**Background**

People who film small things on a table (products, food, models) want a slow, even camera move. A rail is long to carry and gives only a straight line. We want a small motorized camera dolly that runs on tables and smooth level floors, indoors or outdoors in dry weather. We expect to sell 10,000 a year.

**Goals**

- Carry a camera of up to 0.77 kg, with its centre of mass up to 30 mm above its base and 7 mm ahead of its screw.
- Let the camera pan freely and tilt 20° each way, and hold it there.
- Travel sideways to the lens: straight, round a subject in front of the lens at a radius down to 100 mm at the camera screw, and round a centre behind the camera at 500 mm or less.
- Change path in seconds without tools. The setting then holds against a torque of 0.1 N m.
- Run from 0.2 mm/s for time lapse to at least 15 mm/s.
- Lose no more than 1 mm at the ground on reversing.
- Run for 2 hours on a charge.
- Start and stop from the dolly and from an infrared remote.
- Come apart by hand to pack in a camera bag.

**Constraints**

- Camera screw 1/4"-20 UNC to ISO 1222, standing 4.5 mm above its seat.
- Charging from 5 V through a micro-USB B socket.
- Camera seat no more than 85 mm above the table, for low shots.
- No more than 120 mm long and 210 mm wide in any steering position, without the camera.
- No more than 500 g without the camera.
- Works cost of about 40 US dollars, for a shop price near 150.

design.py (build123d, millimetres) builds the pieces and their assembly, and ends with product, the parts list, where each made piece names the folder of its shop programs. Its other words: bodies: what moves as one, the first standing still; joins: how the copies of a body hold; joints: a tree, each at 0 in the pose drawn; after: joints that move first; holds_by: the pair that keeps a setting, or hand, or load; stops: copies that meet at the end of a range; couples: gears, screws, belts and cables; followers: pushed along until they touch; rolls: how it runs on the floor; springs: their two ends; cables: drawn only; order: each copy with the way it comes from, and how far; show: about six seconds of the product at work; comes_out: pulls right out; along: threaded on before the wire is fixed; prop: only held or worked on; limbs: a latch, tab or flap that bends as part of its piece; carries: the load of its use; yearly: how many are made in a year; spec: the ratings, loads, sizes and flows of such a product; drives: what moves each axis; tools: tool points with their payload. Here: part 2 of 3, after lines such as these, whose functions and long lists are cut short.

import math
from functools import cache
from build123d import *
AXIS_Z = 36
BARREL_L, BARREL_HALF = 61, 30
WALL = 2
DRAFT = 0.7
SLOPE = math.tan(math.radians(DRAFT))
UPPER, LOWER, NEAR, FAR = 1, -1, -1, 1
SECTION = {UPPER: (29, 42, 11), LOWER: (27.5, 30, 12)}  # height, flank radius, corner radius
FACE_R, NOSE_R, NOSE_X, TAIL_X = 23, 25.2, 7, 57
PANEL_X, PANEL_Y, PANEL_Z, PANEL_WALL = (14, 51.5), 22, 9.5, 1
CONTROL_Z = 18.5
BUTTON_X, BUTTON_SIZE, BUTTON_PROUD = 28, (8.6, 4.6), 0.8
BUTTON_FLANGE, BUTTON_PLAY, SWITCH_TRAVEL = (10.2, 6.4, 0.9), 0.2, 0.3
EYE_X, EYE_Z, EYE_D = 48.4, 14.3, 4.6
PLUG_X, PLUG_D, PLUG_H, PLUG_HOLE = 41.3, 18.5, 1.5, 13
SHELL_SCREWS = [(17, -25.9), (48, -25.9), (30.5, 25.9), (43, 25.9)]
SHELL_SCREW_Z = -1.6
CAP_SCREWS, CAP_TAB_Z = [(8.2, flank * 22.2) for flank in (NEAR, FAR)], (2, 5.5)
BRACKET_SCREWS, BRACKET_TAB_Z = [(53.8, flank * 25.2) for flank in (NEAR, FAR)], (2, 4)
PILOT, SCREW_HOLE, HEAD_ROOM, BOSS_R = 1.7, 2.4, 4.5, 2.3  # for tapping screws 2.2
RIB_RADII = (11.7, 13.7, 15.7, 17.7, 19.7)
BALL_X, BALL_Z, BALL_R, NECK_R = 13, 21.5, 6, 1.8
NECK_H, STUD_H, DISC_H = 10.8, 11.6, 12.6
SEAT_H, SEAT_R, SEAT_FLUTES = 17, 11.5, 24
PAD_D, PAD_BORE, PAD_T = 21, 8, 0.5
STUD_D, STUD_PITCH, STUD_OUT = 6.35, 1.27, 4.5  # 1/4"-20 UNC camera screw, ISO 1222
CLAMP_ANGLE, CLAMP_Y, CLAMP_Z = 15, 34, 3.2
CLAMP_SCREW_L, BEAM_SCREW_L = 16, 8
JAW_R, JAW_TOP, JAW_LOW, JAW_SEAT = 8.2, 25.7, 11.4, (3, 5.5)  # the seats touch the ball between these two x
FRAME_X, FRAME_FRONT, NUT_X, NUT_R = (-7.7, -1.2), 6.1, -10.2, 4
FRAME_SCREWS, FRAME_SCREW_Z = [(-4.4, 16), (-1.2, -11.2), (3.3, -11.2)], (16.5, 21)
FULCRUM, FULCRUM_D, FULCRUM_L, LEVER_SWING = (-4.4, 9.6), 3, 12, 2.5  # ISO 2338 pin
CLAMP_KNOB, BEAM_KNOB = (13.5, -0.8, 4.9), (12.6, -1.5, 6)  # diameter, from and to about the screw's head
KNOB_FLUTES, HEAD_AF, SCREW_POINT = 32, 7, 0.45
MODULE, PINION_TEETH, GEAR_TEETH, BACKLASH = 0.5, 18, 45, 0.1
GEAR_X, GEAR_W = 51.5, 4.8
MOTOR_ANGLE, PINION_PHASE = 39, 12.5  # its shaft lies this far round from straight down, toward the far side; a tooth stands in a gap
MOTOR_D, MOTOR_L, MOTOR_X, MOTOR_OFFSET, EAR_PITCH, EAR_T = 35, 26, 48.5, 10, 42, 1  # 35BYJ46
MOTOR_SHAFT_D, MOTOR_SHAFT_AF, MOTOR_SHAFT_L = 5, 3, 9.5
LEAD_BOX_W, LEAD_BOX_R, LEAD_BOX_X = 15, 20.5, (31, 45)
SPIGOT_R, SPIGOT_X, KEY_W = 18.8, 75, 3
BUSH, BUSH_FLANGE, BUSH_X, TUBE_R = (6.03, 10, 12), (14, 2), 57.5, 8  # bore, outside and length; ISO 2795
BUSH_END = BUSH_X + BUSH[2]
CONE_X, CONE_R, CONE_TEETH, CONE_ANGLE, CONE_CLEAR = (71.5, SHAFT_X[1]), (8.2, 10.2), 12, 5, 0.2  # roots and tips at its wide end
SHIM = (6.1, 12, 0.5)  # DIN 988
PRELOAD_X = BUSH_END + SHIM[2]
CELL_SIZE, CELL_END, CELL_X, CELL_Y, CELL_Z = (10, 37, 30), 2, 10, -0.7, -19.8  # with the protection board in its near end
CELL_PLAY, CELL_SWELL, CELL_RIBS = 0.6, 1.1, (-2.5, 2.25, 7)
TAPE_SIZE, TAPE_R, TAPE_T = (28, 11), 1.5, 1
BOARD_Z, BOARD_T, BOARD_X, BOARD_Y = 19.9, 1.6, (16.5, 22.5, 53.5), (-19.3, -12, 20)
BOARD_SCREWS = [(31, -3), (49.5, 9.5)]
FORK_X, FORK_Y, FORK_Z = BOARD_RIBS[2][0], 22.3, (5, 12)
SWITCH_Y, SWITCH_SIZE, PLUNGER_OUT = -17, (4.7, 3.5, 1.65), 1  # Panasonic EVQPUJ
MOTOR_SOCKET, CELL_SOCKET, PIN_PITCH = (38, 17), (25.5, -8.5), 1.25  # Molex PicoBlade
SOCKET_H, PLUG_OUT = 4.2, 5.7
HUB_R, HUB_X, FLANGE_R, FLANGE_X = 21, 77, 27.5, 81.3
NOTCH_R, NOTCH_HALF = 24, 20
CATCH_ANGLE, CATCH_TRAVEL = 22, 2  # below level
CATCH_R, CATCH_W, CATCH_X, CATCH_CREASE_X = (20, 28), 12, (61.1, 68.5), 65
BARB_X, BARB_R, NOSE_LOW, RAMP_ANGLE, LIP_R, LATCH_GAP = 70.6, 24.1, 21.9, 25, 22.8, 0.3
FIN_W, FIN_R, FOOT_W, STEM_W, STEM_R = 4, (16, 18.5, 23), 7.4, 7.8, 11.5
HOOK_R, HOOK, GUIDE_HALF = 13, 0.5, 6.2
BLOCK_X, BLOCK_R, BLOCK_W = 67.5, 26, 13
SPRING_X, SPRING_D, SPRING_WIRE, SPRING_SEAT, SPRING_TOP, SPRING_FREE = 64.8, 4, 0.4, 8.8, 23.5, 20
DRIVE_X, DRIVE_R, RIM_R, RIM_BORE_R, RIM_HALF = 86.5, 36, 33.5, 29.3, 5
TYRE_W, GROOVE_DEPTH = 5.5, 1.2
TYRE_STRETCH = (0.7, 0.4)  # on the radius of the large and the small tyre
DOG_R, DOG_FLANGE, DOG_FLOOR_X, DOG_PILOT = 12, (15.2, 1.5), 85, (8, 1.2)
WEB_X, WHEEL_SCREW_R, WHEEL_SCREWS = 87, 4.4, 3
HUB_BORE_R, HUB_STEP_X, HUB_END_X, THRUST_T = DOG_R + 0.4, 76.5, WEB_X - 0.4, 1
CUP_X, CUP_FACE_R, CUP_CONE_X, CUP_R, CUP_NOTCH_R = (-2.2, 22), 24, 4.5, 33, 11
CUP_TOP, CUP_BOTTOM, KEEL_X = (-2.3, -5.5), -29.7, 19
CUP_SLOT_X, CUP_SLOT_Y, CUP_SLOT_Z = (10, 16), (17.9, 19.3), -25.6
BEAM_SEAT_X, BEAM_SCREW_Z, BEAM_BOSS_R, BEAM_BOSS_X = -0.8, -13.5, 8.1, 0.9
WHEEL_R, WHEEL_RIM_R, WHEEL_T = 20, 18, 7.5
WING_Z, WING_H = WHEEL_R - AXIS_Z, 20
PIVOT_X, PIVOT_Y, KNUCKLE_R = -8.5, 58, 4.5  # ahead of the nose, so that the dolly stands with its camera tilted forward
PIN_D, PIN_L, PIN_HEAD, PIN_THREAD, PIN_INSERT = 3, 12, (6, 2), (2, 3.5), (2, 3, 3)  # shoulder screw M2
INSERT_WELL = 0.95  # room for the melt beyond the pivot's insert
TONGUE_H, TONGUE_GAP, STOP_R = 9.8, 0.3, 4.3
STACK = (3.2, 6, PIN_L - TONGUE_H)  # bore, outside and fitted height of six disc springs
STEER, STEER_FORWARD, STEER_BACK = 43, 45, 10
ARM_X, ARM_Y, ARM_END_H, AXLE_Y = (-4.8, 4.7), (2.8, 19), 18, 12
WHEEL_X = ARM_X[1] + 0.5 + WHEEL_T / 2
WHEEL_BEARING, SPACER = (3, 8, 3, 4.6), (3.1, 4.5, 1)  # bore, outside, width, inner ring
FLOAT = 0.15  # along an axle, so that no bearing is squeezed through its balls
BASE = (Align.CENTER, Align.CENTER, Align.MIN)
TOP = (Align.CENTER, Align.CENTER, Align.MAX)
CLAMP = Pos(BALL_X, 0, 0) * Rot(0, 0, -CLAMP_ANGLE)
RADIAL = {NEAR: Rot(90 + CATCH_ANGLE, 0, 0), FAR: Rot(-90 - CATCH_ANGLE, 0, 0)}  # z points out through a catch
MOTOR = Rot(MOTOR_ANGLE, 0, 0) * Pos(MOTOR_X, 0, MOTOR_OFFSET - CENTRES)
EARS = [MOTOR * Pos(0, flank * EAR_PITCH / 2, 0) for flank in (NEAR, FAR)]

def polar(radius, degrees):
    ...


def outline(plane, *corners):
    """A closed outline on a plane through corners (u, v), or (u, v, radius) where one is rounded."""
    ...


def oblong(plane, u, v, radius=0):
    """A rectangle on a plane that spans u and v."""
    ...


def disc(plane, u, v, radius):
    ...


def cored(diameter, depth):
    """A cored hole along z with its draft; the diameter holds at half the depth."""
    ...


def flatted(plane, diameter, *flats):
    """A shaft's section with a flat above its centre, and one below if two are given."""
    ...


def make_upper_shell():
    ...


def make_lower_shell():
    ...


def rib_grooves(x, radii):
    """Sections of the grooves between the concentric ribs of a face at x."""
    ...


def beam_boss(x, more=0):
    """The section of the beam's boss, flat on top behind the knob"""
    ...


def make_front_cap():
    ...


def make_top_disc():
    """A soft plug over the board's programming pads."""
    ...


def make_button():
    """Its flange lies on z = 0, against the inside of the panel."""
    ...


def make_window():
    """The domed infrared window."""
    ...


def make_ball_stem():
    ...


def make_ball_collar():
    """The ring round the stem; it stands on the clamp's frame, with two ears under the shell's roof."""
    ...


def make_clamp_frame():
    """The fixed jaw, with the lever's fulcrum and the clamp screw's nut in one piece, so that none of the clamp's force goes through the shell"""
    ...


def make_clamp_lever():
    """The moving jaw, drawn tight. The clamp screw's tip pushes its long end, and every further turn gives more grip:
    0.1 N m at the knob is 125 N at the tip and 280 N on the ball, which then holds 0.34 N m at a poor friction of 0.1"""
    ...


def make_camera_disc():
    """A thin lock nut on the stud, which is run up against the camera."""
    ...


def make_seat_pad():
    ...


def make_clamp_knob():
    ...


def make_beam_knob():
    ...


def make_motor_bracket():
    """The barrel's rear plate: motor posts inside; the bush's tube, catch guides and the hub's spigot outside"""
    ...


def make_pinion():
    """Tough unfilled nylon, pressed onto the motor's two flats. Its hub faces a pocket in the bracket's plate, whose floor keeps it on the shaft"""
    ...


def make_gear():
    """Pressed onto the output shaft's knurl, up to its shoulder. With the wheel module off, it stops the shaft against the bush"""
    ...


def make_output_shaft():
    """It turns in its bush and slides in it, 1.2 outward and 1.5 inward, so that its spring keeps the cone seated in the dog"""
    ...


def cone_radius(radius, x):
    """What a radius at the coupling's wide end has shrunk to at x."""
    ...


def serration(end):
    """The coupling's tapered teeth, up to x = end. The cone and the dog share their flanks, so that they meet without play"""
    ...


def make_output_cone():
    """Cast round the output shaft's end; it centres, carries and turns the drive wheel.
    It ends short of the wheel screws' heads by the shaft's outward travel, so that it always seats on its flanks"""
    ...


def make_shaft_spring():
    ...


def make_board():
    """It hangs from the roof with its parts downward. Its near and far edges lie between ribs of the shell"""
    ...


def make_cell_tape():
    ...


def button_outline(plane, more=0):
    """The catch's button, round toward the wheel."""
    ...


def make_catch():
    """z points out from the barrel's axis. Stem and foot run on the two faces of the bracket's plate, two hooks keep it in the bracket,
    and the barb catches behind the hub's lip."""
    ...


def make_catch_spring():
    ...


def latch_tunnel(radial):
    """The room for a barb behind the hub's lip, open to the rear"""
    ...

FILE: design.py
def make_wheel_hub():
    """Sleeve, dished flange and catch blocks, drawn as the shaft's spring holds it against the barbs. The wheel pushes it home by its tube"""
    front, socket, end = BARREL_L + LATCH_GAP, SPIGOT_R + 0.15, HUB_END_X
    with BuildPart() as hub:
        revolve(outline(Plane.XY, (front, socket + 0.5), (front, HUB_R - 0.2), (HUB_X, HUB_R), (HUB_X + 0.6, 26.2, 2.5), (FLANGE_X, FLANGE_R),
                        (FLANGE_X + 1, FLANGE_R), (FLANGE_X + 1, FLANGE_R - 1.6), (HUB_X + 2.4, 24.8, 1), (HUB_X + 2, HUB_BORE_R + 2.1, 1), (end, HUB_BORE_R + 2, 0.5),
                        (end, HUB_BORE_R + 0.2), (HUB_STEP_X + 0.3, HUB_BORE_R), (HUB_STEP_X, HUB_BORE_R + 0.3), (HUB_STEP_X, socket - 0.16), (front + 0.5, socket)), Axis.X)
        for middle in (90, -90):
            with BuildSketch(Plane.YZ.offset(HUB_X - 1)):
                Polygon((0, 0), polar(40, middle - NOTCH_HALF), polar(40, middle + NOTCH_HALF), align=None)
                Circle(NOTCH_R, mode=Mode.SUBTRACT)
            extrude(amount=8, mode=Mode.SUBTRACT)
        extrude(oblong(Plane.YZ.offset(HUB_STEP_X), (-KEY_W / 2, KEY_W / 2), (16.8, 20)), BARREL_L + 3 - HUB_STEP_X, taper=DRAFT)  # key
        for radial in RADIAL.values():
            plane = Plane(radial * Location(Plane.YZ))
            half = BLOCK_W / 2
            with BuildPart():
                extrude(outline(plane.offset(FLANGE_X - 2), (-half, 19), (half, 19), (half, BLOCK_R, 1.2), (-half, BLOCK_R, 1.2)), FLANGE_X - 2 - BLOCK_X, dir=(-1, 0, 0), taper=DRAFT)
                extrude(disc(Plane.YZ, 0, 0, HUB_R - 0.5), end, mode=Mode.SUBTRACT)
            extrude(button_outline(Plane(radial).offset(15), LATCH_GAP + 0.1), 15, mode=Mode.SUBTRACT)
            # the barb's way under the chamfered lip, and the tunnel behind the lip
            mouth = CATCH_X[1] - 0.5
            extrude(outline(Plane(radial * Location(Plane.XZ)), (mouth, 15), (mouth, LIP_R + 0.7), (mouth + 1.5, LIP_R), (BARB_X, LIP_R), (BARB_X, 15)), FIN_W / 2 + 0.4, both=True, mode=Mode.SUBTRACT)
            add(latch_tunnel(radial), mode=Mode.SUBTRACT)
    return hub.part


def wheel_screws(x):
    """Where the screws between dog and drive wheel cross the plane at x; z points to the wheel."""
    return [Rot(360 * k / WHEEL_SCREWS, 0, 0) * Pos(x, WHEEL_SCREW_R, 0) * Rot(0, 90, 0) for k in range(WHEEL_SCREWS)]


def make_drive_dog():
    """The drive wheel's socket. The sprung cone seats in it and presses its flange against the thrust ring"""
    front, (flange, thick), (pilot, long), tip = CONE_X[0], DOG_FLANGE, DOG_PILOT, CONE_R[0] + CONE_CLEAR
    face = HUB_STEP_X - THRUST_T
    with BuildPart() as dog:
        revolve(outline(Plane.XY, (front, CONE_R[1] - 0.6), (front, DOG_R), (face - thick, DOG_R + 0.1), (face - thick, flange), (face, flange), (face, DOG_R + 0.1),
                        (WEB_X, DOG_R - 0.1, 0.6), (WEB_X, pilot), (WEB_X + long - 0.3, pilot), (WEB_X + long, pilot - 0.3), (WEB_X + long, pilot - 1), (WEB_X, pilot - 1.05),
                        (WEB_X, 0), (DOG_FLOOR_X, 0), (DOG_FLOOR_X, cone_radius(tip, DOG_FLOOR_X)), (front + 1.2, cone_radius(tip, front + 1.2))), Axis.X)
        add(serration(DOG_FLOOR_X), mode=Mode.SUBTRACT)
        with Locations(*wheel_screws(DOG_FLOOR_X)):
            Cylinder(SCREW_HOLE / 2, WEB_X - DOG_FLOOR_X, align=BASE, mode=Mode.SUBTRACT)
    return dog.part


def make_thrust_ring():
    with BuildPart() as ring:
        Cylinder(DOG_FLANGE[0], THRUST_T, align=BASE)
        Cylinder(DOG_R + 0.25, THRUST_T, align=BASE, mode=Mode.SUBTRACT)
    return ring.part


def make_drive_wheel():
    """Its origin is the middle of the tyre."""
    groove, floor, web = TYRE_W / 2, RIM_R - GROOVE_DEPTH, WEB_X - DRIVE_X
    bore, dome = DOG_PILOT[0] + 0.05, web + 6.3
    with BuildPart() as wheel:
        revolve(outline(Plane.XZ, (0, dome - WALL), (bore - 0.1, dome - WALL, 0.6), (bore, web + 1.2), (bore, web), (RIM_BORE_R - 0.1, web, 1), (RIM_BORE_R, -RIM_HALF, 0.5),
                        (RIM_R, 0.8 - RIM_HALF, 0.8), (RIM_R, -groove - 0.15), (floor, -groove), (floor, groove), (RIM_R, groove + 0.15), (RIM_R, RIM_HALF, 0.8),
                        (RIM_BORE_R + 1.6, RIM_HALF, 0.5), (RIM_BORE_R + 1.3, web + WALL, 1), (bore + WALL + 0.3, web + WALL, 1), (bore + WALL, dome, 2), (0, dome)), Axis.Z)
        with BuildSketch(Plane.XY.offset(web + 1.5)):
            with PolarLocations(20.5, 6):
                Rectangle(22, 1.3)
        extrude(amount=2.3)
        with Locations((0, 0, web)):
            with PolarLocations(WHEEL_SCREW_R, WHEEL_SCREWS):
                Cone(BOSS_R - 0.1, BOSS_R, dome - web - 1, align=BASE)
                add(cored(PILOT, 5.1), mode=Mode.SUBTRACT)
    return wheel.part


def tyre(outside, inside):
    """A ring with a round tread. Its bore is drawn as moulded, and is stretched onto the groove's floor."""
    r = TYRE_W / 2
    with BuildPart() as ring:
        with BuildSketch(Plane.XZ):
            with BuildLine():
                Polyline((outside - r, r), (inside, r), (inside, -r), (outside - r, -r))
                ThreePointArc((outside - r, -r), (outside, 0), (outside - r, r))
            make_face()
        revolve(axis=Axis.Z)
    return ring.part


def make_large_tyre():
    return tyre(DRIVE_R, RIM_R - GROOVE_DEPTH - TYRE_STRETCH[0])


def make_small_tyre():
    return tyre(WHEEL_R, WHEEL_RIM_R - GROOVE_DEPTH - TYRE_STRETCH[1])


# ---------------------------------------------------------------- beam

WING_FRONT = [(8, 17), (8, 36), (PIVOT_X - KNUCKLE_R, 46)]
WING_MITRE = 0.63  # tangent of half the angle by which the front turns; it keeps chamfer and wall even round the turns
WING_REAR = [(PIVOT_X + 2, 50.8), (PIVOT_X + 2, 48.4), (8, 43), (CUP_X[1], 33.2), (CUP_X[1], 17)]  # 1.6 clear of the wheel when steered back
KNUCKLE_END = -50  # degrees round the knuckle, where the wing's rear begins


def wing_plan(z, chamfer_size=0):
    """The far wing from above, ending in its knuckle; its front edge is set back by the chamfer, which runs out to a third round the knuckle."""
    r = KNUCKLE_R - chamfer_size / 3
    centre = Vector(PIVOT_X, PIVOT_Y)
    front = [(x + chamfer_size, y + WING_MITRE * chamfer_size) for x, y in WING_FRONT[:-1]] + [(PIVOT_X - r, WING_FRONT[-1][1] + chamfer_size)]
    with BuildSketch(Plane.XY.offset(z)) as sketch:
        with BuildLine():
            FilletPolyline(*front, centre + polar(r, 180), radius=4)
            ThreePointArc(*[centre + polar(r, angle) for angle in (180, 90, KNUCKLE_END)])
            Polyline(centre + polar(r, KNUCKLE_END), *WING_REAR, front[0])
        make_face()
    return sketch.sketch


def knuckle_gap(reach=8):
    """The gap between a wing's two knuckles; its floor stops the arm."""
    plan = oblong(Plane.YZ.offset(PIVOT_X), (PIVOT_Y - STOP_R, PIVOT_Y + 8), (WING_Z - TONGUE_H / 2 - TONGUE_GAP, WING_Z + TONGUE_H / 2))
    with BuildPart() as gap:
        for way in (1, -1):
            extrude(plan, reach, dir=(way, 0, 0), taper=-0.5)
    return gap.part


@cache
def wing_pockets():
    """Two pockets in the far wing's rear"""
    top, bottom = WING_Z + WING_H / 2 - WALL, WING_Z - WING_H / 2 + WALL
    rear, end = Plane.YZ.offset(CUP_X[1] + 1), PIVOT_Y - STOP_R - WALL
    with BuildPart() as pockets:
        for corners in ([(32.2, top), (29.3, WING_Z + 0.6), (end, WING_Z + 0.6), (end, top)], [(28.6, WING_Z - 0.6), (23.2, bottom), (end, bottom), (end, WING_Z - 0.6)]):
            extrude(outline(rear, *corners), 36, dir=(-1, 0, 0), taper=DRAFT)
        extrude(outline(Plane.XY, *[(x + WALL + 0.3, y + WING_MITRE * (WALL + 0.3)) for x, y in WING_FRONT], (WING_FRONT[-1][0] + WALL + 0.3, PIVOT_Y), (30, PIVOT_Y), (30, 17)), 30, dir=(0, 0, -1), mode=Mode.INTERSECT)
    return pockets.part


def pin_hole():
    """The lower knuckle's bore, through which the pivot screw goes in with its disc springs, and the hole for its insert in the upper one"""
    bore, insert, low, seat = STACK[1] / 2 + 0.06, PIN_INSERT[1] / 2, -WING_H / 2, TONGUE_H / 2
    floor = seat + PIN_INSERT[2] + INSERT_WELL
    with BuildPart() as hole:
        revolve(outline(Plane.XZ, (0, low), (bore + 0.3, low), (bore + 0.05, low + 0.5), (bore, TONGUE_GAP - seat), (insert, TONGUE_GAP - seat), (insert, seat),
                        (insert - 0.04, floor), (0, floor)), Axis.Z)
    return hole.part


def cup_slot(flank):
    """The small slot in the cup, under a wing's root."""
    with BuildPart() as slot:
        extrude(oblong(Plane.XY.offset(CUP_SLOT_Z), CUP_SLOT_X, [flank * y for y in CUP_SLOT_Y], 0.5), -4)
    return slot.part


def cup_room():
    """What the cup leaves free for the barrel's nose."""
    rear = CUP_X[1] + 1
    flat = -SECTION[LOWER][0] - 0.15
    with BuildPart() as room:
        revolve(outline(Plane.XY, (0, 0), (0, FACE_R + 0.9), (1.1, NOSE_R + 0.2), (4, 28), (NOSE_X + 0.3, BARREL_HALF + 0.15), (rear, BARREL_HALF + 0.35), (rear, 0)), Axis.X)
        extrude(outline(Plane.XZ, (-1, flat + 0.08), (rear, flat - 0.2), (rear, -40), (-1, -40)), 30, both=True, mode=Mode.SUBTRACT)
    return room.part


def make_beam():
    front, rear = CUP_X
    top, bottom, edge = WING_Z + WING_H / 2, WING_Z - WING_H / 2, 1.6
    with BuildPart() as wing:
        loft([wing_plan(bottom, edge), wing_plan(bottom + edge), wing_plan(top - edge), wing_plan(top, edge)], ruled=True)
        tip = PIVOT_X - KNUCKLE_R - 1
        fall = (rear - tip) * math.tan(math.radians(0.55))
        extrude(outline(Plane.XZ, (rear + 1, top - 0.01), (tip, top - fall), (tip, bottom + fall), (rear + 1, bottom + 0.01)), 70, both=True, mode=Mode.INTERSECT)
        add([knuckle_gap(), wing_pockets()], mode=Mode.SUBTRACT)
        with Locations((PIVOT_X, PIVOT_Y, WING_Z)):
            add(pin_hole(), mode=Mode.SUBTRACT)
    with BuildPart() as beam:
        revolve(outline(Plane.XY, (front, CUP_NOTCH_R + 0.2), (front, CUP_FACE_R, 1), (CUP_CONE_X, CUP_R - 0.3, 1.5), (rear, CUP_R), (rear, CUP_NOTCH_R), (0, CUP_NOTCH_R)), Axis.X)
        for groove in rib_grooves(front, RIB_RADII[1:]):
            revolve(groove, Axis.X, mode=Mode.SUBTRACT)
        extrude(outline(Plane.XZ, (front - 1, CUP_TOP[0]), (front + 1, CUP_TOP[0]), (CUP_CONE_X, CUP_TOP[1]), (rear + 1, CUP_TOP[1] - 0.25), (rear + 1, 40), (front - 1, 40)), 40, both=True, mode=Mode.SUBTRACT)
        extrude(outline(Plane.XZ, (front, CUP_BOTTOM + 0.2), (KEEL_X + 0.3, CUP_BOTTOM - 0.1), (KEEL_X, -40), (front, -40)), 20, both=True, mode=Mode.SUBTRACT)
        add([wing.part, mirror(wing.part, Plane.XZ, mode=Mode.PRIVATE)])
        add([cup_room(), cup_slot(NEAR), cup_slot(FAR)], mode=Mode.SUBTRACT)
        roots = beam.edges().filter_by(lambda e: all(abs(math.hypot(p.Y, p.Z) - CUP_R) < 0.35 and CUP_CONE_X + 2 < p.X < WING_FRONT[0][0] + 0.1 for p in (e @ 0, e @ 1)))
        fillet(roots.filter_by_position(Axis.Z, bottom + edge, top - edge), 1)
        # the knob's seat, whose boss enters the front cap
        extrude(beam_boss(-0.5), BEAM_BOSS_X + 0.5, taper=1)
        revolve(outline(Plane.XY.offset(BEAM_SCREW_Z), (front - 0.1, 0), (front - 0.1, 9.3), (BEAM_SEAT_X, 6.8), (BEAM_SEAT_X, 2.2), (5, 2.2), (5, 0)),
                Axis((0, 0, BEAM_SCREW_Z), (1, 0, 0)), mode=Mode.SUBTRACT)
    return beam.part


def make_arm():
    """Its origin is on the pin; y runs out to the axle, x toward the wheel."""
    (front, rear), (root, end), edge = ARM_X, ARM_Y, 2.2

    def side_view(x, inset, start=root, corner=5):
        high, low = WING_H / 2 - inset, ARM_END_H / 2 - inset
        return outline(Plane.YZ.offset(x), (start, -high), (end - inset, -low, corner - inset), (end - inset, low, corner - inset), (start, high))

    forward, back = polar(STOP_R, -90 - STEER_FORWARD), polar(STOP_R, -90 + STEER_BACK)
    cove = KNUCKLE_R + 0.3
    with BuildPart() as arm:
        loft([side_view(front, edge), side_view(front + edge, 0.12), side_view(rear, 0)], ruled=True)
        # the root is hollowed round the beam's knuckles
        for side in (1, -1):
            revolve(outline(Plane.XZ, (0, side * TONGUE_H / 2), (cove, side * TONGUE_H / 2), (cove + 0.1, side * 11), (0, side * 11)), Axis.Z, mode=Mode.SUBTRACT)
        # the tongue, with a flat for each end of the swing and a lead-in at its nose
        with BuildPart():
            with BuildSketch():
                with BuildLine():
                    Polyline(forward, (front, forward.Y + (forward.X - front) / math.tan(math.radians(STEER_FORWARD))), (front, root), (rear, root),
                             (rear, back.Y + (rear - back.X) * math.tan(math.radians(STEER_BACK))), back)
                    ThreePointArc(back, (0, 0.15 - STOP_R), forward)
                make_face()
            extrude(amount=TONGUE_H / 2, both=True)
            nose, half = STOP_R - 0.7, TONGUE_H / 2
            revolve(outline(Plane.XZ.rotated((0, 0, 180)), (nose, half), (7, half - 1.2), (7, half)), Axis.Z, 180, mode=Mode.SUBTRACT)
            revolve(outline(Plane.XZ.rotated((0, 0, 180)), (nose, -half), (7, 1.2 - half), (7, -half)), Axis.Z, 180, mode=Mode.SUBTRACT)
        # hollow behind the wheel, with the axle's boss
        with BuildPart(mode=Mode.SUBTRACT):
            loft([side_view(front + WALL, WALL + 1.2, cove + 2), side_view(front + WALL + 1.2, WALL + 0.1, cove + 1.9), side_view(rear, WALL, cove + 1.8)], ruled=True)
            extrude(oblong(Plane.YZ.offset(rear), (3.6, cove + 3.5), (-3, 3), 0.8), front + WALL + 0.5 - rear, taper=DRAFT)
            extrude(oblong(Plane.YZ.offset(rear), (AXLE_Y - 3.6, end + 2), (-3.6, 3.6), 3.5), front - rear, taper=-DRAFT, mode=Mode.SUBTRACT)
        extrude(disc(Plane.YZ.offset(rear), AXLE_Y, 0, 2), front + WALL - rear, taper=0.52, mode=Mode.SUBTRACT)
        Cylinder(PIN_D / 2 + 0.06, TONGUE_H, mode=Mode.SUBTRACT)
    return arm.part


def make_wheel_disc():
    """The arm's side of a small wheel, with the tyre's seat and both bearing seats."""
    face, groove, floor = WHEEL_T / 2, TYRE_W / 2, WHEEL_RIM_R - GROOVE_DEPTH
    bore, width = WHEEL_BEARING[1] / 2, WHEEL_BEARING[2]
    inner, outer = 0.5 - face + width, 0.5 - face + width + SPACER[2] - FLOAT
    with BuildPart() as wheel:
        revolve(outline(Plane.XZ, (bore + 0.3, -face), (floor - 2, -face), (floor - 1.5, -face - 0.2), (WHEEL_RIM_R, -face - 0.2), (WHEEL_RIM_R, -groove), (floor + 0.03, -groove), (floor - 0.03, groove),
                        (floor - 1.7, groove), (floor - 1.8, 1.8 - face, 0.6), (bore + 1.9, 1.8 - face, 0.6), (bore + 1.8, face), (bore + 0.3, face), (bore, face - 0.3),
                        (bore - 0.03, outer), (bore - 0.6, outer), (bore - 0.6, inner), (bore - 0.03, inner), (bore, 0.3 - face)), Axis.Z)
    return wheel.part


def make_wheel_cap():
    """The outer side of a small wheel, with its raised boss; it is welded onto the disc."""
    face, groove, lip = WHEEL_T / 2, TYRE_W / 2, WHEEL_RIM_R - GROOVE_DEPTH - 1.8
    with BuildPart() as cap:
        revolve(outline(Plane.XZ, (3.3, face), (7.6, face), (8.4, groove), (lip - 1.3, groove), (lip - 1.2, groove - 1.5), (lip - 0.3, groove - 1.5), (lip, groove - 1.1),
                        (lip, groove), (WHEEL_RIM_R, groove), (WHEEL_RIM_R, face, 0.4), (9.5, face + 0.6), (8.8, face + 1.7, 0.6), (6.6, face + 1.8),
                        (6.2, face + 1.3), (3.6, face + 1.3), (3.3, face + 1)), Axis.Z)
    return cap.part


# ---------------------------------------------------------------- bought parts

def make_ring(bore, outside, length, align=BASE):
    with BuildPart() as ring:
        Cylinder(outside / 2, length, align=align)
        Cylinder(bore / 2, length, align=align, mode=Mode.SUBTRACT)
    return ring.part


def make_bush():
    (bore, outside, length), (flange, thick) = BUSH, BUSH_FLANGE
    with BuildPart() as bush:
        revolve(outline(Plane.XZ, (bore / 2, 0), (outside / 2 - 0.3, 0), (outside / 2, 0.3), (outside / 2, length - thick), (flange / 2, length - thick), (flange / 2, length),
                        (bore / 2 + 0.3, length), (bore / 2, length - 0.3)), Axis.Z)
    return bush.part


def raceway(bore, outside, width, ring, play=0):
    """The track of a bearing's balls."""
    with BuildPart() as track:
        with Locations((0, 0, width / 2)):
            Torus((bore + outside) / 4, (bore + outside) / 4 - ring / 2 + 0.07 * width + play)
    return track.part


def make_inner_ring(bore, outside, width, ring):
    with BuildPart() as inner:
        add(make_ring(bore, ring, width))
        add(raceway(bore, outside, width, ring, 0.02), mode=Mode.SUBTRACT)
    return inner.part


def make_outer_ring(bore, outside, width, ring):
    """With its balls and shields."""
    shield, land = ring / 2 + 0.05, outside / 2 - 0.13 * (outside - bore)
    with BuildPart() as outer:
        revolve(outline(Plane.XZ, (shield, 0.3), (land, 0.3), (land, 0), (outside / 2, 0), (outside / 2, width), (land, width), (land, width - 0.3), (shield, width - 0.3)), Axis.Z)
        add(raceway(bore, outside, width, ring))
    return outer.part


def make_tapping_screw(d, length, head_d, head_h):
    with BuildPart() as screw:
        revolve(outline(Plane.XZ, (0, -length), (0.1 * d, -length), (d / 2, 0.8 * d - length), (d / 2, 0), (head_d / 2, 0), (head_d / 2, head_h, 0.55 * head_h), (0, head_h)), Axis.Z)
        with Locations((0, 0, head_h)):
            for angle in (0, 90):
                Box(0.55 * head_d, 0.22 * d, head_h, rotation=(0, 0, angle), mode=Mode.SUBTRACT)
    return screw.part


def make_button_screw(length):
    with BuildPart() as screw:
        revolve(outline(Plane.XZ, (0, -length), (1.15, -length), (1.5, 0.35 - length), (1.5, 0), (2.85, 0), (2.85, 0.7, 0.4), (1.5, 1.65, 1), (0, 1.65)), Axis.Z)
        with BuildSketch(Plane.XY.offset(0.6)):
            RegularPolygon(1, 6, major_radius=False)
        extrude(amount=2, mode=Mode.SUBTRACT)
    return screw.part


def make_hex_screw(length):
    with BuildPart() as screw:
        with BuildSketch():
            RegularPolygon(HEAD_AF / 2, 6, major_radius=False)
        extrude(amount=2.8)
        revolve(outline(Plane.XZ, (0, 0), (2, 0), (2, SCREW_POINT - length), (2 - SCREW_POINT, -length), (0, -length)), Axis.Z)
    return screw.part


def make_dowel(d, length):
    with BuildPart() as pin:
        Cylinder(d / 2, length, align=BASE)
        chamfer(pin.edges().filter_by(GeomType.CIRCLE), 0.3)
    return pin.part


def make_pivot_pin():
    """A shoulder screw; its origin is under the head, and the shank points to -z."""
    (head_d, head_h), (thread_d, thread_l) = PIN_HEAD, PIN_THREAD
    tip = -PIN_L - thread_l
    with BuildPart() as pin:
        revolve(outline(Plane.XZ, (0, head_h), (head_d / 2, head_h, 0.3), (head_d / 2, 0), (PIN_D / 2, 0), (PIN_D / 2, -PIN_L), (thread_d / 2, -PIN_L),
                        (thread_d / 2, tip + 0.3), (thread_d / 2 - 0.3, tip), (0, tip)), Axis.Z)
        with BuildSketch(Plane.XY.offset(head_h)):
            RegularPolygon(1, 6, major_radius=False)
        extrude(amount=-1.4, mode=Mode.SUBTRACT)
    return pin.part


def make_motor():
    """Its origin is the middle of its face; the shaft is offset downward."""
    with BuildPart() as motor:
        extrude(disc(Plane.YZ, 0, 0, MOTOR_D / 2), -MOTOR_L)
        fillet(motor.faces().sort_by(Axis.X)[0].edges(), 1)
        with BuildSketch(Plane.YZ):
            SlotCenterToCenter(EAR_PITCH, 7)
            with GridLocations(EAR_PITCH, 0, 2, 1):
                Circle(1.6, mode=Mode.SUBTRACT)
        extrude(amount=-EAR_T)
        extrude(oblong(Plane.YZ.offset(LEAD_BOX_X[0] - MOTOR_X), (-LEAD_BOX_W / 2, LEAD_BOX_W / 2), (14, LEAD_BOX_R), 0.8), LEAD_BOX_X[1] - LEAD_BOX_X[0])
        extrude(disc(Plane.YZ, 0, -MOTOR_OFFSET, 4.5), 1.5)
        extrude(disc(Plane.YZ.offset(-4), 0, -MOTOR_OFFSET, MOTOR_SHAFT_D / 2 + 0.03), 6, mode=Mode.SUBTRACT)
    return motor.part


def make_motor_shaft():
    with BuildPart() as shaft:
        extrude(disc(Plane.XY.offset(-4), 0, 0, MOTOR_SHAFT_D / 2), 4 + GEAR_X - MOTOR_X)
        extrude(flatted(Plane.XY, MOTOR_SHAFT_D, MOTOR_SHAFT_AF / 2, MOTOR_SHAFT_AF / 2), MOTOR_SHAFT_L)
    return shaft.part


def make_cell():
    """The pouch, and the taped end that holds its protection board."""
    thick, long, high = CELL_SIZE
    with BuildPart() as cell:
        extrude(oblong(Plane.XZ.offset(-long / 2), (0, thick), (0, high), 1.5), long - CELL_END)
        extrude(oblong(Plane.XZ, (1.5, thick - 1.5), (0.5, high - 0.5), 1.5), long / 2)
    return cell.part


def make_switch():
    """A side-push tactile switch on the board's face; the plunger points to +y."""
    with BuildPart() as switch:
        Box(*SWITCH_SIZE, align=BASE)
        extrude(oblong(Plane.XZ.offset(-2), (-1.35, 1.35), (0.35, 1.4)), 1.3, mode=Mode.SUBTRACT)
    return switch.part


def make_plunger():
    reach = SWITCH_SIZE[1] / 2 + PLUNGER_OUT
    with BuildPart() as plunger:
        extrude(oblong(Plane.XZ.offset(-reach), (-1.3, 1.3), (0.4, 1.35)), reach - 0.7 - SWITCH_TRAVEL)
    return plunger.part


def make_socket(pins):
    """An upright keyed header, pins along x."""
    length = (pins - 1) * PIN_PITCH + 3
    with BuildPart() as socket:
        Box(length, 3.2, SOCKET_H, align=BASE)
        add(make_plug(pins, 0.02), mode=Mode.SUBTRACT)
    return socket.part


def make_plug(pins, grip=0):
    length = (pins - 1) * PIN_PITCH + 3 - 2 * grip
    with BuildPart() as plug:
        extrude(outline(Plane.XY.offset(1.5), (0.6 - length / 2, -1.1), (length / 2 - 0.6, -1.1), (length / 2 - 0.6, 0.5), (length / 2 - 1.1, 1.1),
                        (1.1 - length / 2, 1.1), (0.6 - length / 2, 0.5)), SOCKET_H - 1.5)
        with Locations((0, 0, SOCKET_H)):
            Box(length, 3.2, PLUG_OUT - SOCKET_H, align=BASE)
    return plug.part


def make_camera():
    """A compact camera with its lens run out; the origin is its 1/4"-20 socket"""
    front, rear, near, far, high = -5.5, 14.5, -54, 47.6, 55.5
    lens = Plane.XY.shift_origin((0, -5, 0)).offset(27)
    with BuildPart() as camera:
        extrude(outline(Plane.XY, (front, near, 8), (rear, near, 1.5), (rear, far, 4), (front, far, 8)), high, dir=(0, 0, 1))
        fillet(camera.edges().filter_by(Plane.XY), 1)
        extrude(oblong(Plane.YZ.offset(rear - 1), (near + 1.5, 22), (1.5, high - 2), 1.5), 4.3)  # screen
        revolve(outline(lens, (front + 1, 0), (front + 1, 26.7), (-9, 26.7), (-9, 26), (-9.7, 26), (-9.7, 26.8), (-16, 26.8), (-17.5, 25.4), (-17.5, 21.8),
                        (-36.5, 21.8), (-37.2, 21.2), (-37.2, 20.4), (-55, 20.4), (-56, 19.6), (-56, 15.5), (-55.2, 15.2), (-55.2, 0)), Axis(lens.origin, (1, 0, 0)))
        face = Plane.YZ.offset(-55.2).shift_origin((-55.2, lens.origin.Y, lens.origin.Z))
        with BuildSketch(face):
            Circle(14.8)
            Rectangle(27, 21, mode=Mode.INTERSECT)
        extrude(amount=4, mode=Mode.SUBTRACT)
        with Locations(face.offset(18.5)):
            Sphere(17)
        # top plate: flash and finder lids, mode dial, shutter button
        for y in (-44, -12):
            extrude(oblong(Plane.XY.offset(high), (-1, 12), (y - 7, y + 13), 1), 0.4)
        with Locations((7, 39, high), (1, 25, high)):
            Cylinder(5.5, 1.4, align=BASE)
        extrude(oblong(Plane.YZ.offset(front), (17, 29), (high - 5.5, high + 1), 1), 2.5, mode=Mode.SUBTRACT)
        # near end: strap lug, finder slide and screws; and the groove across the front
        extrude(oblong(Plane.XZ.offset(-near), (0.5, 5.5), (35.5, 43.5), 2.4), -2, mode=Mode.SUBTRACT)
        extrude(oblong(Plane.XZ.offset(-near), (0.4, 5.6), (38.8, 40.2)), -2.2)
        extrude(oblong(Plane.XZ.offset(-near - 0.5), (6.5, 11.5), (44.5, 49.5), 1.5), 1.3)
        for z in (5.5, 33):
            extrude(disc(Plane.XZ.offset(-near), 5.5, z, 1.1), -0.4, mode=Mode.SUBTRACT)
        for y in ((near + 5, -30), (20, far - 5)):
            extrude(oblong(Plane.YZ.offset(front), y, (38.5, 39.2)), 0.4, mode=Mode.SUBTRACT)
        Cylinder(STUD_D / 2, 5.5, align=BASE, mode=Mode.SUBTRACT)
    return camera.part


# ---------------------------------------------------------------- places

BARREL = Pos(0, 0, AXIS_Z)
ALONG_X, AGAINST_X, TURNED_OVER = Rot(0, 90, 0), Rot(0, -90, 0), Rot(180, 0, 0)
KEYED = Location(Plane.YZ)  # z along the barrel, a flat upward
BALL = BARREL * Pos(BALL_X, 0, BALL_Z)
BOARD = BARREL * Pos(0, 0, BOARD_Z + BOARD_T) * TURNED_OVER
PINION = BARREL * MOTOR * Pos(0, 0, -MOTOR_OFFSET) * KEYED * Rot(0, 0, PINION_PHASE)
CLAMP_SCREW = BARREL * CLAMP * Pos(-CLAMP_SCREW_L, CLAMP_Y, CLAMP_Z) * AGAINST_X
CLAMP_PIN = BARREL * CLAMP * Pos(*FULCRUM, JAW_LOW)
CELL = BARREL * Pos(CELL_X, CELL_Y, CELL_Z)
BEAM_SCREW = BARREL * Pos(BEAM_SEAT_X + BEAM_KNOB[1], 0, BEAM_SCREW_Z) * AGAINST_X
DRIVE = BARREL * Pos(DRIVE_X, 0, 0) * KEYED
PIVOT = {flank: Pos(PIVOT_X, flank * PIVOT_Y, WHEEL_R) for flank in (NEAR, FAR)}
ARM = {NEAR: PIVOT[NEAR] * Rot(0, 0, -STEER) * TURNED_OVER, FAR: PIVOT[FAR] * Rot(0, 0, STEER)}
AXLE = {flank: ARM[flank] * Pos(ARM_X[1], AXLE_Y, 0) * ALONG_X for flank in (NEAR, FAR)}  # z = 0 on the arm's face
WHEEL = {flank: AXLE[flank] * Pos(0, 0, WHEEL_X - ARM_X[1]) for flank in (NEAR, FAR)}
AXLE_STEP = SPACER[2] + WHEEL_BEARING[2]


def on_panel(x, z):
    """On the inside of the control panel, z pointing out."""
    return BARREL * Pos(x, PANEL_WALL - PANEL_Y + (z - PANEL_Z + WALL) * SLOPE, z) * Rot(90 - DRAFT, 0, 0)


def on_board(x, y, angle=0):
    return BOARD * Pos(x, -y, BOARD_T) * Rot(0, 0, angle)


if __name__ == "__main__":
    short_screw, shell_screw, long_screw = (make_tapping_screw(2.2, length, 4.2, 1.8) for length in (6.5, 8, 9.5))
    motor_screw, axle_screw = make_button_screw(6), make_button_screw(12)
    wheel_inner, wheel_outer = make_inner_ring(*WHEEL_BEARING), make_outer_ring(*WHEEL_BEARING)
    catch, catch_spring, arm, pin = make_catch(), make_catch_spring(), make_arm(), make_pivot_pin()
    wheel_disc, wheel_cap, small_tyre = make_wheel_disc(), make_wheel_cap(), make_small_tyre()
    spacer, axle_insert, pivot_insert = make_ring(*SPACER), make_ring(3, 4, 4, TOP), make_ring(*PIN_INSERT, TOP)
    stack = make_ring(*STACK)
    flanks = (NEAR, FAR)
    assembly = Compound(children=[
        BARREL * make_lower_shell(),  # Lower shell-1
        BARREL * make_upper_shell(),  # Upper shell-1
        *[BARREL * Pos(x, y, SHELL_SCREW_Z) * TURNED_OVER * shell_screw for x, y in SHELL_SCREWS],  # Shell screw
        BARREL * make_front_cap(),  # Front cap-1
        *[BARREL * Pos(x, y, CAP_TAB_Z[0]) * TURNED_OVER * shell_screw for x, y in CAP_SCREWS],  # Cap screw
        BARREL * Pos(BEAM_BOSS_X, 0, BEAM_SCREW_Z) * AGAINST_X * make_ring(4, 5, 5, TOP),  # Nose insert-1
        BARREL * Pos(PLUG_X, 0, SECTION[UPPER][0]) * make_top_disc(),  # Top disc-1
        on_panel(BUTTON_X, CONTROL_Z) * make_button(),  # Power button-1
        on_panel(EYE_X, EYE_Z) * make_window(),  # Receiver window-1
        BOARD * make_board(),  # Control board-1
        *[on_board(x, y) * short_screw for x, y in BOARD_SCREWS],  # Board screw
        on_board(BUTTON_X, SWITCH_Y) * make_switch(),  # Power switch-1
        on_board(BUTTON_X, SWITCH_Y) * make_plunger(),  # Switch plunger-1
        on_board(*MOTOR_SOCKET) * make_socket(4),  # Motor socket-1
        on_board(*MOTOR_SOCKET) * make_plug(4),  # Motor plug-1
        on_board(*CELL_SOCKET, 90) * make_socket(3),  # Cell socket-1
        on_board(*CELL_SOCKET, 90) * make_plug(3),  # Cell plug-1
        CELL * make_cell(),  # Cell-1
        BARREL * Pos(CELL_X - TAPE_T, 0, CELL_RIBS[1]) * KEYED * make_cell_tape(),  # Cell tape-1
        BALL * make_ball_collar(),  # Ball collar-1
        BALL * make_ball_stem(),  # Ball stem-1
        BALL * Pos(0, 0, DISC_H) * make_camera_disc(),  # Camera disc-1
        BALL * Pos(0, 0, SEAT_H - PAD_T) * make_seat_pad(),  # Seat pad-1
        BALL * Pos(0, 0, SEAT_H) * make_camera(),  # Camera-1
        BARREL * CLAMP * make_clamp_lever(),  # Clamp lever-1
        BARREL * CLAMP * make_clamp_frame(),  # Clamp frame-1
        CLAMP_PIN * make_dowel(FULCRUM_D, FULCRUM_L),  # Clamp pin-1
        *[BARREL * CLAMP * Pos(x, y, FRAME_SCREW_Z[0]) * TURNED_OVER * long_screw for x, y in FRAME_SCREWS],  # Frame screw
        CLAMP_SCREW * make_hex_screw(CLAMP_SCREW_L),  # Clamp screw-1
        CLAMP_SCREW * make_clamp_knob(),  # Clamp knob-1
        BARREL * make_motor_bracket(),  # Motor bracket-1
        *[BARREL * Pos(x, y, BRACKET_TAB_Z[0]) * TURNED_OVER * short_screw for x, y in BRACKET_SCREWS],  # Bracket screw
        BARREL * MOTOR * make_motor(),  # Motor-1
        PINION * make_motor_shaft(),  # Motor shaft-1
        PINION * Pos(0, 0, GEAR_X - MOTOR_X) * make_pinion(),  # Pinion-1
        *[BARREL * ear * Pos(-EAR_T, 0, 0) * AGAINST_X * motor_screw for ear in EARS],  # Motor screw

        BARREL * Pos(BUSH_X, 0, 0) * ALONG_X * make_bush(),  # Shaft bush-1
        BARREL * Pos(BUSH_END, 0, 0) * ALONG_X * make_ring(*SHIM),  # Shaft shim-1
        BARREL * Pos(PRELOAD_X, 0, 0) * ALONG_X * make_shaft_spring(),  # Shaft spring-1
        BARREL * make_output_shaft(),  # Output shaft-1
        BARREL * Pos(GEAR_X, 0, 0) * KEYED * make_gear(),  # Gear-1
        BARREL * make_output_cone(),  # Output cone-1
        *[BARREL * RADIAL[flank] * catch for flank in flanks],  # Catch
        *[BARREL * RADIAL[flank] * Pos(SPRING_X, 0, SPRING_SEAT) * catch_spring for flank in flanks],  # Catch spring
        BARREL * make_wheel_hub(),  # Wheel hub-1
        BARREL * Pos(HUB_STEP_X - THRUST_T, 0, 0) * ALONG_X * make_thrust_ring(),  # Thrust ring-1
        BARREL * make_drive_dog(),  # Drive dog-1
        DRIVE * make_drive_wheel(),  # Drive wheel-1
        DRIVE * make_large_tyre(),  # Large tyre-1
        *[BARREL * place * TURNED_OVER * short_screw for place in wheel_screws(DOG_FLOOR_X)],  # Wheel screw
        BARREL * make_beam(),  # Beam-1
        BEAM_SCREW * make_hex_screw(BEAM_SCREW_L),  # Beam screw-1
        BEAM_SCREW * make_beam_knob(),  # Beam knob-1
        *[ARM[flank] * arm for flank in flanks],  # Arm
        *[PIVOT[flank] * Pos(0, 0, TONGUE_H / 2) * TURNED_OVER * pivot_insert for flank in flanks],  # Pivot insert
        *[PIVOT[flank] * Pos(0, 0, TONGUE_H / 2 - PIN_L) * TURNED_OVER * pin for flank in flanks],  # Pivot pin
        *[PIVOT[flank] * Pos(0, 0, TONGUE_H / 2 - PIN_L) * stack for flank in flanks],  # Pivot spring
        *[AXLE[flank] * axle_insert for flank in flanks],  # Axle insert
        *[AXLE[flank] * Pos(0, 0, k * AXLE_STEP) * spacer for flank in flanks for k in (0, 1)],  # Spacer
        *[AXLE[flank] * Pos(0, 0, SPACER[2] + k * AXLE_STEP) * wheel_inner for flank in flanks for k in (0, 1)],  # Wheel bearing inner ring
        *[AXLE[flank] * Pos(0, 0, SPACER[2] + k * AXLE_STEP) * wheel_outer for flank in flanks for k in (0, 1)],  # Wheel bearing outer ring
        *[AXLE[flank] * Pos(0, 0, 2 * AXLE_STEP) * axle_screw for flank in flanks],  # Axle screw
        *[WHEEL[flank] * wheel_disc for flank in flanks],  # Wheel disc
        *[WHEEL[flank] * wheel_cap for flank in flanks],  # Wheel cap
        *[WHEEL[flank] * small_tyre for flank in flanks],  # Small tyre
    ])


# ---------------------------------------------------------------- product

def spot(place, x=0, y=0, z=0):
    return list((place * Pos(x, y, z)).position)


def way(place, x=0, y=0, z=0):
    return list((place * Pos(x, y, z)).position - place.position)


def copies(piece, *numbers):
    return [f"{piece}-{n}" for n in numbers]


def moulded(folder, material, finish):
    return {"folder": folder, "material": material, "finish": finish}


def bearing(name, ring, grams):
    return {f"{ring} inner ring": {"bought": name, "finish": "steel", "material": "bearing steel 100Cr6", "grams": round(0.3 * grams, 1)},
            f"{ring} outer ring": {"bought": name, "finish": "steel", "material": "bearing steel 100Cr6", "grams": round(0.7 * grams, 1)}}


def put(names, direction=None, travel=None, **more):
    step = {"put": [names] if isinstance(names, str) else names, **more}
    return step | ({"from": list(direction), "travel": travel} if direction else {})


def motor_lead(k):
    """From the motor's lead box over the motor, through the fork on the far flank, which holds the slack, and back up into the plug."""
    pin, z = MOTOR_SOCKET[0] + (k - 1.5) * PIN_PITCH, FORK_Z[1] - 3.4 + 0.9 * k
    x, y, turn = LEAD_BOX_X[0] + 1.2 + k * PIN_PITCH, MOTOR_SOCKET[1], (FORK_Y - MOTOR_SOCKET[1]) / 2
    start = BARREL * MOTOR * Pos(x - MOTOR_X, LEAD_BOX_W / 2, LEAD_BOX_R - 1.5)
    path = [((x, 3, 16.3), (0, 1, -0.2)), ((FORK_X - 5, 15, z + 2.3), (0, 1, -0.5)), ((FORK_X - 1, FORK_Y, z), (1, 0, 0)), ((FORK_X + 6, FORK_Y, z), (1, 0, 0)),
            ((FORK_X + 6 + turn, y + turn, z), (0, -1, 0)), ((FORK_X + 6, y, z), (-1, 0, 0)), ((pin, y, BOARD_Z - PLUG_OUT), (0, 0, 1))]
    return [["frame", spot(start), way(start, y=1)], *[["frame", spot(BARREL, *point), list(heading)] for point, heading in path]]


def cell_lead(k):
    """From the protection board in the cell's near end straight across to the plug, far from the seam."""
    (plug_x, plug_y), aside = CELL_SOCKET, (k - 1) * PIN_PITCH
    start = spot(CELL, CELL_SIZE[0] / 2 - 1 - aside, CELL_END / 2 - CELL_SIZE[1] / 2, CELL_SIZE[2] - 0.5)
    return [["frame", start, [0, 0, 1]], ["frame", spot(BARREL, 16.5 - aside, -15.5 + aside, 13), [1, 1, 0]],
            ["frame", spot(BARREL, plug_x - 3.5, plug_y + aside - 1, 11.2), [1, 0.4, 0]], ["frame", spot(BARREL, plug_x, plug_y + aside, BOARD_Z - PLUG_OUT), [0, 0, 1]]]


def wheel_steps(flank, n):
    """A small wheel is built up round its bearings and screwed to its arm; the disc springs are threaded onto their pivot screw."""
    out, back = way(AXLE[flank], z=1), way(AXLE[flank], z=-1)
    first, second = ([f"Wheel bearing outer ring-{k}", f"Wheel bearing inner ring-{k}"] for k in (2 * n - 1, 2 * n))
    return [
        {"group": f"wheel {n}", "steps": [put(f"Wheel disc-{n}"), put(first, back, 10), put(f"Spacer-{2 * n}", out, 10), put(second, out, 10),
                                          put(f"Small tyre-{n}", out, 12), put(f"Wheel cap-{n}", out, 10)]},
        {"group": f"arm {n}", "steps": [put(f"Arm-{n}"), put(f"Axle insert-{n}", out, 10), put(f"Spacer-{2 * n - 1}", out, 10), put(f"@wheel {n}", out, 15),
                                        put(f"Axle screw-{n}", out, 20)]},
        {"group": f"pivot {n}", "steps": [put(f"Pivot pin-{n}"), put(f"Pivot spring-{n}", UP, 18)]}]


GREY, DARK, BLACK, BLUE = "#464e52 plastic", "#33373a plastic", "#161618 plastic", "#1e9fe0 rubber"
UP, DOWN, FORE, AFT = (0, 0, 1), (0, 0, -1), (-1, 0, 0), (1, 0, 0)
STEPPER = "geared stepper motor 35BYJ46, 5 V bipolar, 35 ohm, 1:42.5, 60 mN m"
SWITCH = "side-push tactile switch Panasonic EVQPUJ02K, 12 V 50 mA, 1.6 N"
SIDES = {NEAR: ("near", 1), FAR: ("far", 2)}
CLAMP_TURNS = 720  # degrees back from tight, where the lever has its whole swing
HOOK_BEND = 5  # degrees, as a catch is snapped into the bracket
BUTTON_TRAVEL = BUTTON_PLAY + SWITCH_TRAVEL
DISC_TURNS = 1260  # degrees down from the camera to the collar
GEAR_RATIO = GEAR_TEETH / PINION_TEETH
MOTOR_TORQUE, MOTOR_PEAK, MOTOR_RPM, MESH_EFFICIENCY = 0.06, 0.085, 14, 0.95
CAMERA_THREAD = {"d": STUD_D, "pitch": STUD_PITCH}

product = {
    "name": "Motorized camera dolly",
    "yearly": 10000,
    "pieces": {
        "Lower shell": moulded("lower_shell", "PC-ABS", GREY),
        "Upper shell": moulded("upper_shell", "PC-ABS", GREY),
        "Front cap": moulded("front_cap", "PC-ABS", GREY),
        "Top disc": moulded("top_disc", "TPE", "#232326 rubber"),
        "Power button": moulded("button", "ABS", GREY),
        "Receiver window": moulded("window", "PC", "#0c0a0e plastic"),
        "Control board": {"folder": "board", "material": "FR4", "finish": "black plastic"},
        "Cell tape": {"folder": "cell_tape", "material": "foam", "finish": "black foam"},
        "Ball collar": moulded("ball_collar", "acetal (POM)", BLACK),
        "Ball stem": {"folder": "ball_stem", "material": "free-cutting steel 11SMnPb30", "finish": "nickel",
                      "threads": [{"male": True, **CAMERA_THREAD, "from": [0, 0, SEAT_H + STUD_OUT], "to": [0, 0, STUD_H]}]},
        "Camera disc": moulded("camera_disc", "zinc", "black paint") | {"threads": [{"male": False, **CAMERA_THREAD, "from": [0, 0, 0], "to": [0, 0, SEAT_H - PAD_T - DISC_H]}]},
        "Seat pad": {"folder": "seat_pad", "material": "rubber", "finish": "black rubber"},
        "Clamp lever": moulded("clamp_lever", "zinc", "zinc"),
        "Clamp frame": moulded("clamp_frame", "zinc", "zinc")
        | {"threads": [{"male": False, "d": 4, "pitch": 0.7, "from": [NUT_X, CLAMP_Y, CLAMP_Z], "to": [FRAME_X[1], CLAMP_Y, CLAMP_Z]}]},
        "Clamp knob": moulded("clamp_knob", "zinc", "#1c1b1c paint"),
        "Motor bracket": moulded("motor_bracket", "zinc", "zinc"),
        "Pinion": moulded("pinion", "PA6", "#e6dfc8 plastic"),
        "Gear": moulded("gear", "acetal (POM)", "white plastic"),
        "Output shaft": {"folder": "output_shaft", "material": "stainless steel 303", "finish": "stainless steel"},
        "Output cone": moulded("output_cone", "zinc", "zinc"),
        "Shaft spring": {"folder": "shaft_spring", "material": "stainless steel 304", "finish": "stainless steel"},
        "Catch": moulded("catch", "acetal (POM)", "#f4601a plastic"),
        "Catch spring": {"folder": "catch_spring", "material": "stainless steel 304", "finish": "stainless steel"},
        "Wheel hub": moulded("wheel_hub", "PA6-GF30", GREY),
        "Thrust ring": moulded("thrust_ring", "acetal (POM)", "white plastic"),
        "Drive dog": moulded("drive_dog", "zinc", "zinc"),
        "Drive wheel": moulded("drive_wheel", "PC-ABS", DARK),
        "Large tyre": moulded("large_tyre", "silicone", BLUE),
        "Beam": moulded("beam", "PA6-GF30", GREY),
        "Beam knob": moulded("beam_knob", "zinc", "#2a2729 paint"),
        "Arm": moulded("arm", "PA6-GF30", GREY),
        "Wheel disc": moulded("wheel_disc", "PC-ABS", DARK),
        "Wheel cap": moulded("wheel_cap", "PC-ABS", DARK),
        "Small tyre": moulded("small_tyre", "silicone", BLUE),
        "Motor": {"bought": STEPPER, "material": "mild steel S235", "finish": "zinc steel", "grams": 93},
        "Motor shaft": {"bought": STEPPER, "material": "brass C360", "finish": "brass", "grams": 2},
        "Cell": {"bought": "lithium-polymer pack 103035, 10 x 30 x 37, 3.7 V 1000 mAh, with protection circuit and thermistor", "finish": "aluminium", "grams": 21},
        "Power switch": {"bought": SWITCH, "finish": "steel", "grams": 0.1},
        "Switch plunger": {"bought": SWITCH, "finish": BLACK, "grams": 0.01},
        "Motor socket": {"bought": "Molex PicoBlade header 53047-0410, 4 pins, 1 A", "finish": "white plastic", "grams": 0.1},
        "Motor plug": {"bought": "Molex PicoBlade plug 51021-0400, 4 pins, 1 A", "finish": "white plastic", "grams": 0.1},
        "Cell socket": {"bought": "Molex PicoBlade header 53047-0310, 3 pins, 1 A", "finish": "white plastic", "grams": 0.1},
        "Cell plug": {"bought": "Molex PicoBlade plug 51021-0300, 3 pins, 1 A", "finish": "white plastic", "grams": 0.1},
        "Shaft bush": {"bought": "oiled sintered bronze bush 6 x 10 x 12 with flange 14 x 2", "material": "sintered bronze", "finish": "bronze", "grams": 5},
        "Shaft shim": {"bought": "shim ring DIN 988 6 x 12 x 0.5", "material": "spring steel", "finish": "steel", "grams": 0.3},
        **bearing("ball bearing MR83ZZ 3x8x3", "Wheel bearing", 0.7),
        "Shell screw": {"bought": "TAPPING 2.2x8", "finish": "blackened steel"},
        "Board screw": {"bought": "TAPPING 2.2x6.5"},
        "Cap screw": {"bought": "TAPPING 2.2x8", "finish": "blackened steel"},
        "Bracket screw": {"bought": "TAPPING 2.2x6.5"},
        "Frame screw": {"bought": "TAPPING 2.2x9.5"},
        "Motor screw": {"bought": "ISO7380 M3x6 with nylon locking patch"},
        "Wheel screw": {"bought": "TAPPING 2.2x6.5"},
        "Nose insert": {"bought": "INSERT M4x5"},
        "Axle insert": {"bought": "INSERT M3x4"},
        "Axle screw": {"bought": "ISO7380 M3x12 with nylon locking patch", "finish": "zinc steel"},
        "Clamp screw": {"bought": "ISO4017 M4x16"},
        "Beam screw": {"bought": "ISO4017 M4x8"},
        "Clamp pin": {"bought": "ISO2338 3x12"},
        "Pivot insert": {"bought": "INSERT M2x3"},
        "Pivot pin": {"bought": "low-head shoulder screw 3 x 12, M2 x 3.5, with nylon locking patch", "material": "stainless steel 304", "finish": "stainless steel", "grams": 1.1,
                      "threads": [{"male": True, "d": PIN_THREAD[0], "pitch": 0.4, "from": [0, 0, -PIN_L - PIN_THREAD[1]], "to": [0, 0, -PIN_L]}]},
        "Pivot spring": {"bought": "stack of 6 disc springs 6 x 3.2 x 0.3 in series, free height 2.7, 92 N at 2.2", "material": "spring steel", "finish": "blackened steel", "grams": 0.3},
        "Spacer": {"bought": "bearing spacer 3.1 x 4.5 x 1", "material": "brass C360", "finish": "brass", "grams": 0.07},
        "Camera": {"bought": "compact camera 102 x 58 x 41", "finish": "#1b1b1d paint", "grams": 299, "prop": True,
                   "threads": [{"male": False, **CAMERA_THREAD, "from": [0, 0, 0], "to": [0, 0, 5.5]}]},
    },
    "bodies": {
        "frame": ["Lower shell-1"],
        "drive wheel": ["Output shaft-1", "Gear-1", "Output cone-1", "Drive dog-1", "Drive wheel-1", "Large tyre-1", *copies("Wheel screw", 1, 2, 3),
                        "Shaft shim-1", "Shaft spring-1", "Thrust ring-1"],
        "motor shaft": ["Motor shaft-1", "Pinion-1"],
        "ball head": ["Ball stem-1"],
        "camera disc": ["Camera disc-1", "Seat pad-1"],
        "camera": ["Camera-1"],
        "clamp knob": ["Clamp screw-1", "Clamp knob-1"],
        "clamp lever": ["Clamp lever-1"],
        "power button": ["Power button-1"],
        "switch plunger": ["Switch plunger-1"],
        **{f"{side} catch": [f"Catch-{n}"] for side, n in SIDES.values()},
        **{f"{side} arm": [f"Arm-{n}", f"Axle insert-{n}", f"Axle screw-{n}", *copies("Spacer", 2 * n - 1, 2 * n), *copies("Wheel bearing inner ring", 2 * n - 1, 2 * n)]
           for side, n in SIDES.values()},
        **{f"{side} wheel": [f"Wheel disc-{n}", f"Wheel cap-{n}", f"Small tyre-{n}", *copies("Wheel bearing outer ring", 2 * n - 1, 2 * n)] for side, n in SIDES.values()},
    },
    "joins": [
        ["Nose insert-1", "Front cap-1", "press"], ["Top disc-1", "Upper shell-1", "snap"], ["Receiver window-1", "Upper shell-1", "weld"],
        ["Power switch-1", "Control board-1", "solder"], ["Motor socket-1", "Control board-1", "solder"], ["Cell socket-1", "Control board-1", "solder"],
        ["Motor plug-1", "Motor socket-1", "press"], ["Cell plug-1", "Cell socket-1", "press"],
        ["Cell tape-1", "Cell-1", "glue"], ["Cell tape-1", "Front cap-1", "glue"],
        ["Seat pad-1", "Camera disc-1", "glue"], ["Clamp pin-1", "Clamp frame-1", "press"],
        ["Clamp knob-1", "Clamp screw-1", "overmould"], ["Beam knob-1", "Beam screw-1", "overmould"],
        ["Pinion-1", "Motor shaft-1", "press"], ["Gear-1", "Output shaft-1", "press"], ["Output cone-1", "Output shaft-1", "overmould"],
        ["Shaft bush-1", "Motor bracket-1", "press"], ["Large tyre-1", "Drive wheel-1", "press"],
        *[join for n in (1, 2) for join in (
            [f"Pivot insert-{n}", "Beam-1", "press"], [f"Axle insert-{n}", f"Arm-{n}", "press"],
            [f"Wheel bearing outer ring-{2 * n - 1}", f"Wheel disc-{n}", "press"], [f"Wheel bearing outer ring-{2 * n}", f"Wheel disc-{n}", "press"],
            [f"Small tyre-{n}", f"Wheel disc-{n}", "press"], [f"Wheel cap-{n}", f"Wheel disc-{n}", "weld"])],
    ],
    "joints": [
        {"name": "drive wheel", "type": "hinge", "on": "frame", "moves": "drive wheel", "at": spot(DRIVE), "axis": [1, 0, 0]},
        {"name": "motor shaft", "type": "hinge", "on": "frame", "moves": "motor shaft", "at": spot(PINION), "axis": [1, 0, 0]},
        {"name": "clamp knob", "type": "screw", "on": "frame", "moves": "clamp knob", "at": spot(CLAMP_SCREW), "axis": way(CLAMP_SCREW, z=-1), "pitch": 0.7, "range": [-5400, 0], "comes_out": True},
        {"name": "clamp lever", "type": "hinge", "on": "frame", "moves": "clamp lever", "at": spot(CLAMP_PIN), "axis": [0, 0, 1], "range": [0, LEVER_SWING],
         "after": {"clamp knob": -CLAMP_TURNS}},
        {"name": "camera screw", "type": "screw", "on": "ball head", "moves": "camera", "at": spot(BALL, z=SEAT_H), "axis": [0, 0, 1], "pitch": STUD_PITCH,
         "range": [0, round(360 * STUD_OUT / STUD_PITCH)], "comes_out": True},
        {"name": "camera disc", "type": "screw", "on": "ball head", "moves": "camera disc", "at": spot(BALL, z=DISC_H), "axis": [0, 0, 1], "pitch": STUD_PITCH,
         "range": [-DISC_TURNS, 0]},
        {"name": "ball head", "type": "ball", "on": "frame", "moves": "ball head", "at": spot(BALL), "axis": [0, 0, 1], "after": {"clamp knob": -CLAMP_TURNS},
         "range": [-20, 20], "holds_by": ["Clamp lever-1", "Ball stem-1"]},
        {"name": "power button", "type": "slide", "on": "frame", "moves": "power button", "at": spot(on_panel(BUTTON_X, CONTROL_Z)), "axis": [0, 1, 0], "range": [0, BUTTON_TRAVEL]},
        {"name": "switch plunger", "type": "slide", "on": "frame", "moves": "switch plunger", "at": spot(on_board(BUTTON_X, SWITCH_Y)), "axis": [0, 1, 0], "range": [0, SWITCH_TRAVEL]},
        *[joint for flank, (side, n) in SIDES.items() for joint in (
            {"name": f"{side} arm", "type": "hinge", "on": "frame", "moves": f"{side} arm", "at": spot(PIVOT[flank]), "axis": [0, 0, -flank],
             "range": [STEER - STEER_FORWARD, STEER + STEER_BACK], "holds_by": [f"Pivot spring-{n}", f"Arm-{n}"]},
            {"name": f"{side} wheel", "type": "hinge", "on": f"{side} arm", "moves": f"{side} wheel", "at": spot(WHEEL[flank]), "axis": way(WHEEL[flank], z=1)},
            {"name": f"{side} catch", "type": "slide", "on": "frame", "moves": f"{side} catch", "at": spot(BARREL * RADIAL[flank], SPRING_X, 0, CATCH_R[0]),
             "axis": way(RADIAL[flank], z=-1), "range": [0, CATCH_TRAVEL]})],
    ],
    "stops": [
        {"joint": "camera disc", "at": -DISC_TURNS, "between": ["Camera disc-1", "Ball collar-1"]},
        {"joint": "power button", "at": 0, "between": ["Power button-1", "Upper shell-1"]},
        {"joint": "switch plunger", "at": SWITCH_TRAVEL, "between": ["Switch plunger-1", "Power switch-1"]},
        {"joint": "clamp lever", "at": 0, "between": ["Clamp lever-1", "Ball stem-1"]},
        {"joint": "clamp lever", "at": LEVER_SWING, "between": ["Clamp lever-1", "Clamp frame-1"]},
        *[stop for side, n in SIDES.values() for stop in (
            {"joint": f"{side} arm", "at": STEER - STEER_FORWARD, "between": [f"Arm-{n}", "Beam-1"]},
            {"joint": f"{side} arm", "at": STEER + STEER_BACK, "between": [f"Arm-{n}", "Beam-1"]},
            {"joint": f"{side} catch", "at": 0, "between": [f"{side} catch hook 1", "Motor bracket-1"]},
            {"joint": f"{side} catch", "at": CATCH_TRAVEL, "between": [f"Catch-{n}", "Motor bracket-1"]})],
    ],
    "springs": [{"copy": f"Catch spring-{n}", "from": ["frame", spot(BARREL * RADIAL[flank], SPRING_X, 0, SPRING_SEAT)],
                 "to": [f"{side} catch", spot(BARREL * RADIAL[flank], SPRING_X, 0, SPRING_TOP)]} for flank, (side, n) in SIDES.items()],
    "limbs": [{"name": f"{side} catch hook {k}", "of": f"Catch-{n}", "box": [[CATCH_X[0], min(ys), STEM_R - 1], [CATCH_X[0] + 3, max(ys), CATCH_R[0]]],
               "at": spot(BARREL * RADIAL[flank], CATCH_X[0], sum(ys) / 2, CATCH_R[0]), "axis": [-hand, 0, 0], "range": [0, HOOK_BEND]}
              for flank, (side, n) in SIDES.items() for k, hand in ((1, 1), (2, -1)) for ys in [(hand * (STEM_W + 1) / 2, hand * (GUIDE_HALF + 1))]],
    "followers": [{"joint": "switch plunger", "between": ["Switch plunger-1", "Power button-1"], "toward": -1}],
    "couples": [{"follows": "motor shaft", "drive": "drive wheel", "ratio": -GEAR_RATIO, "between": ["Pinion-1", "Gear-1"]}],
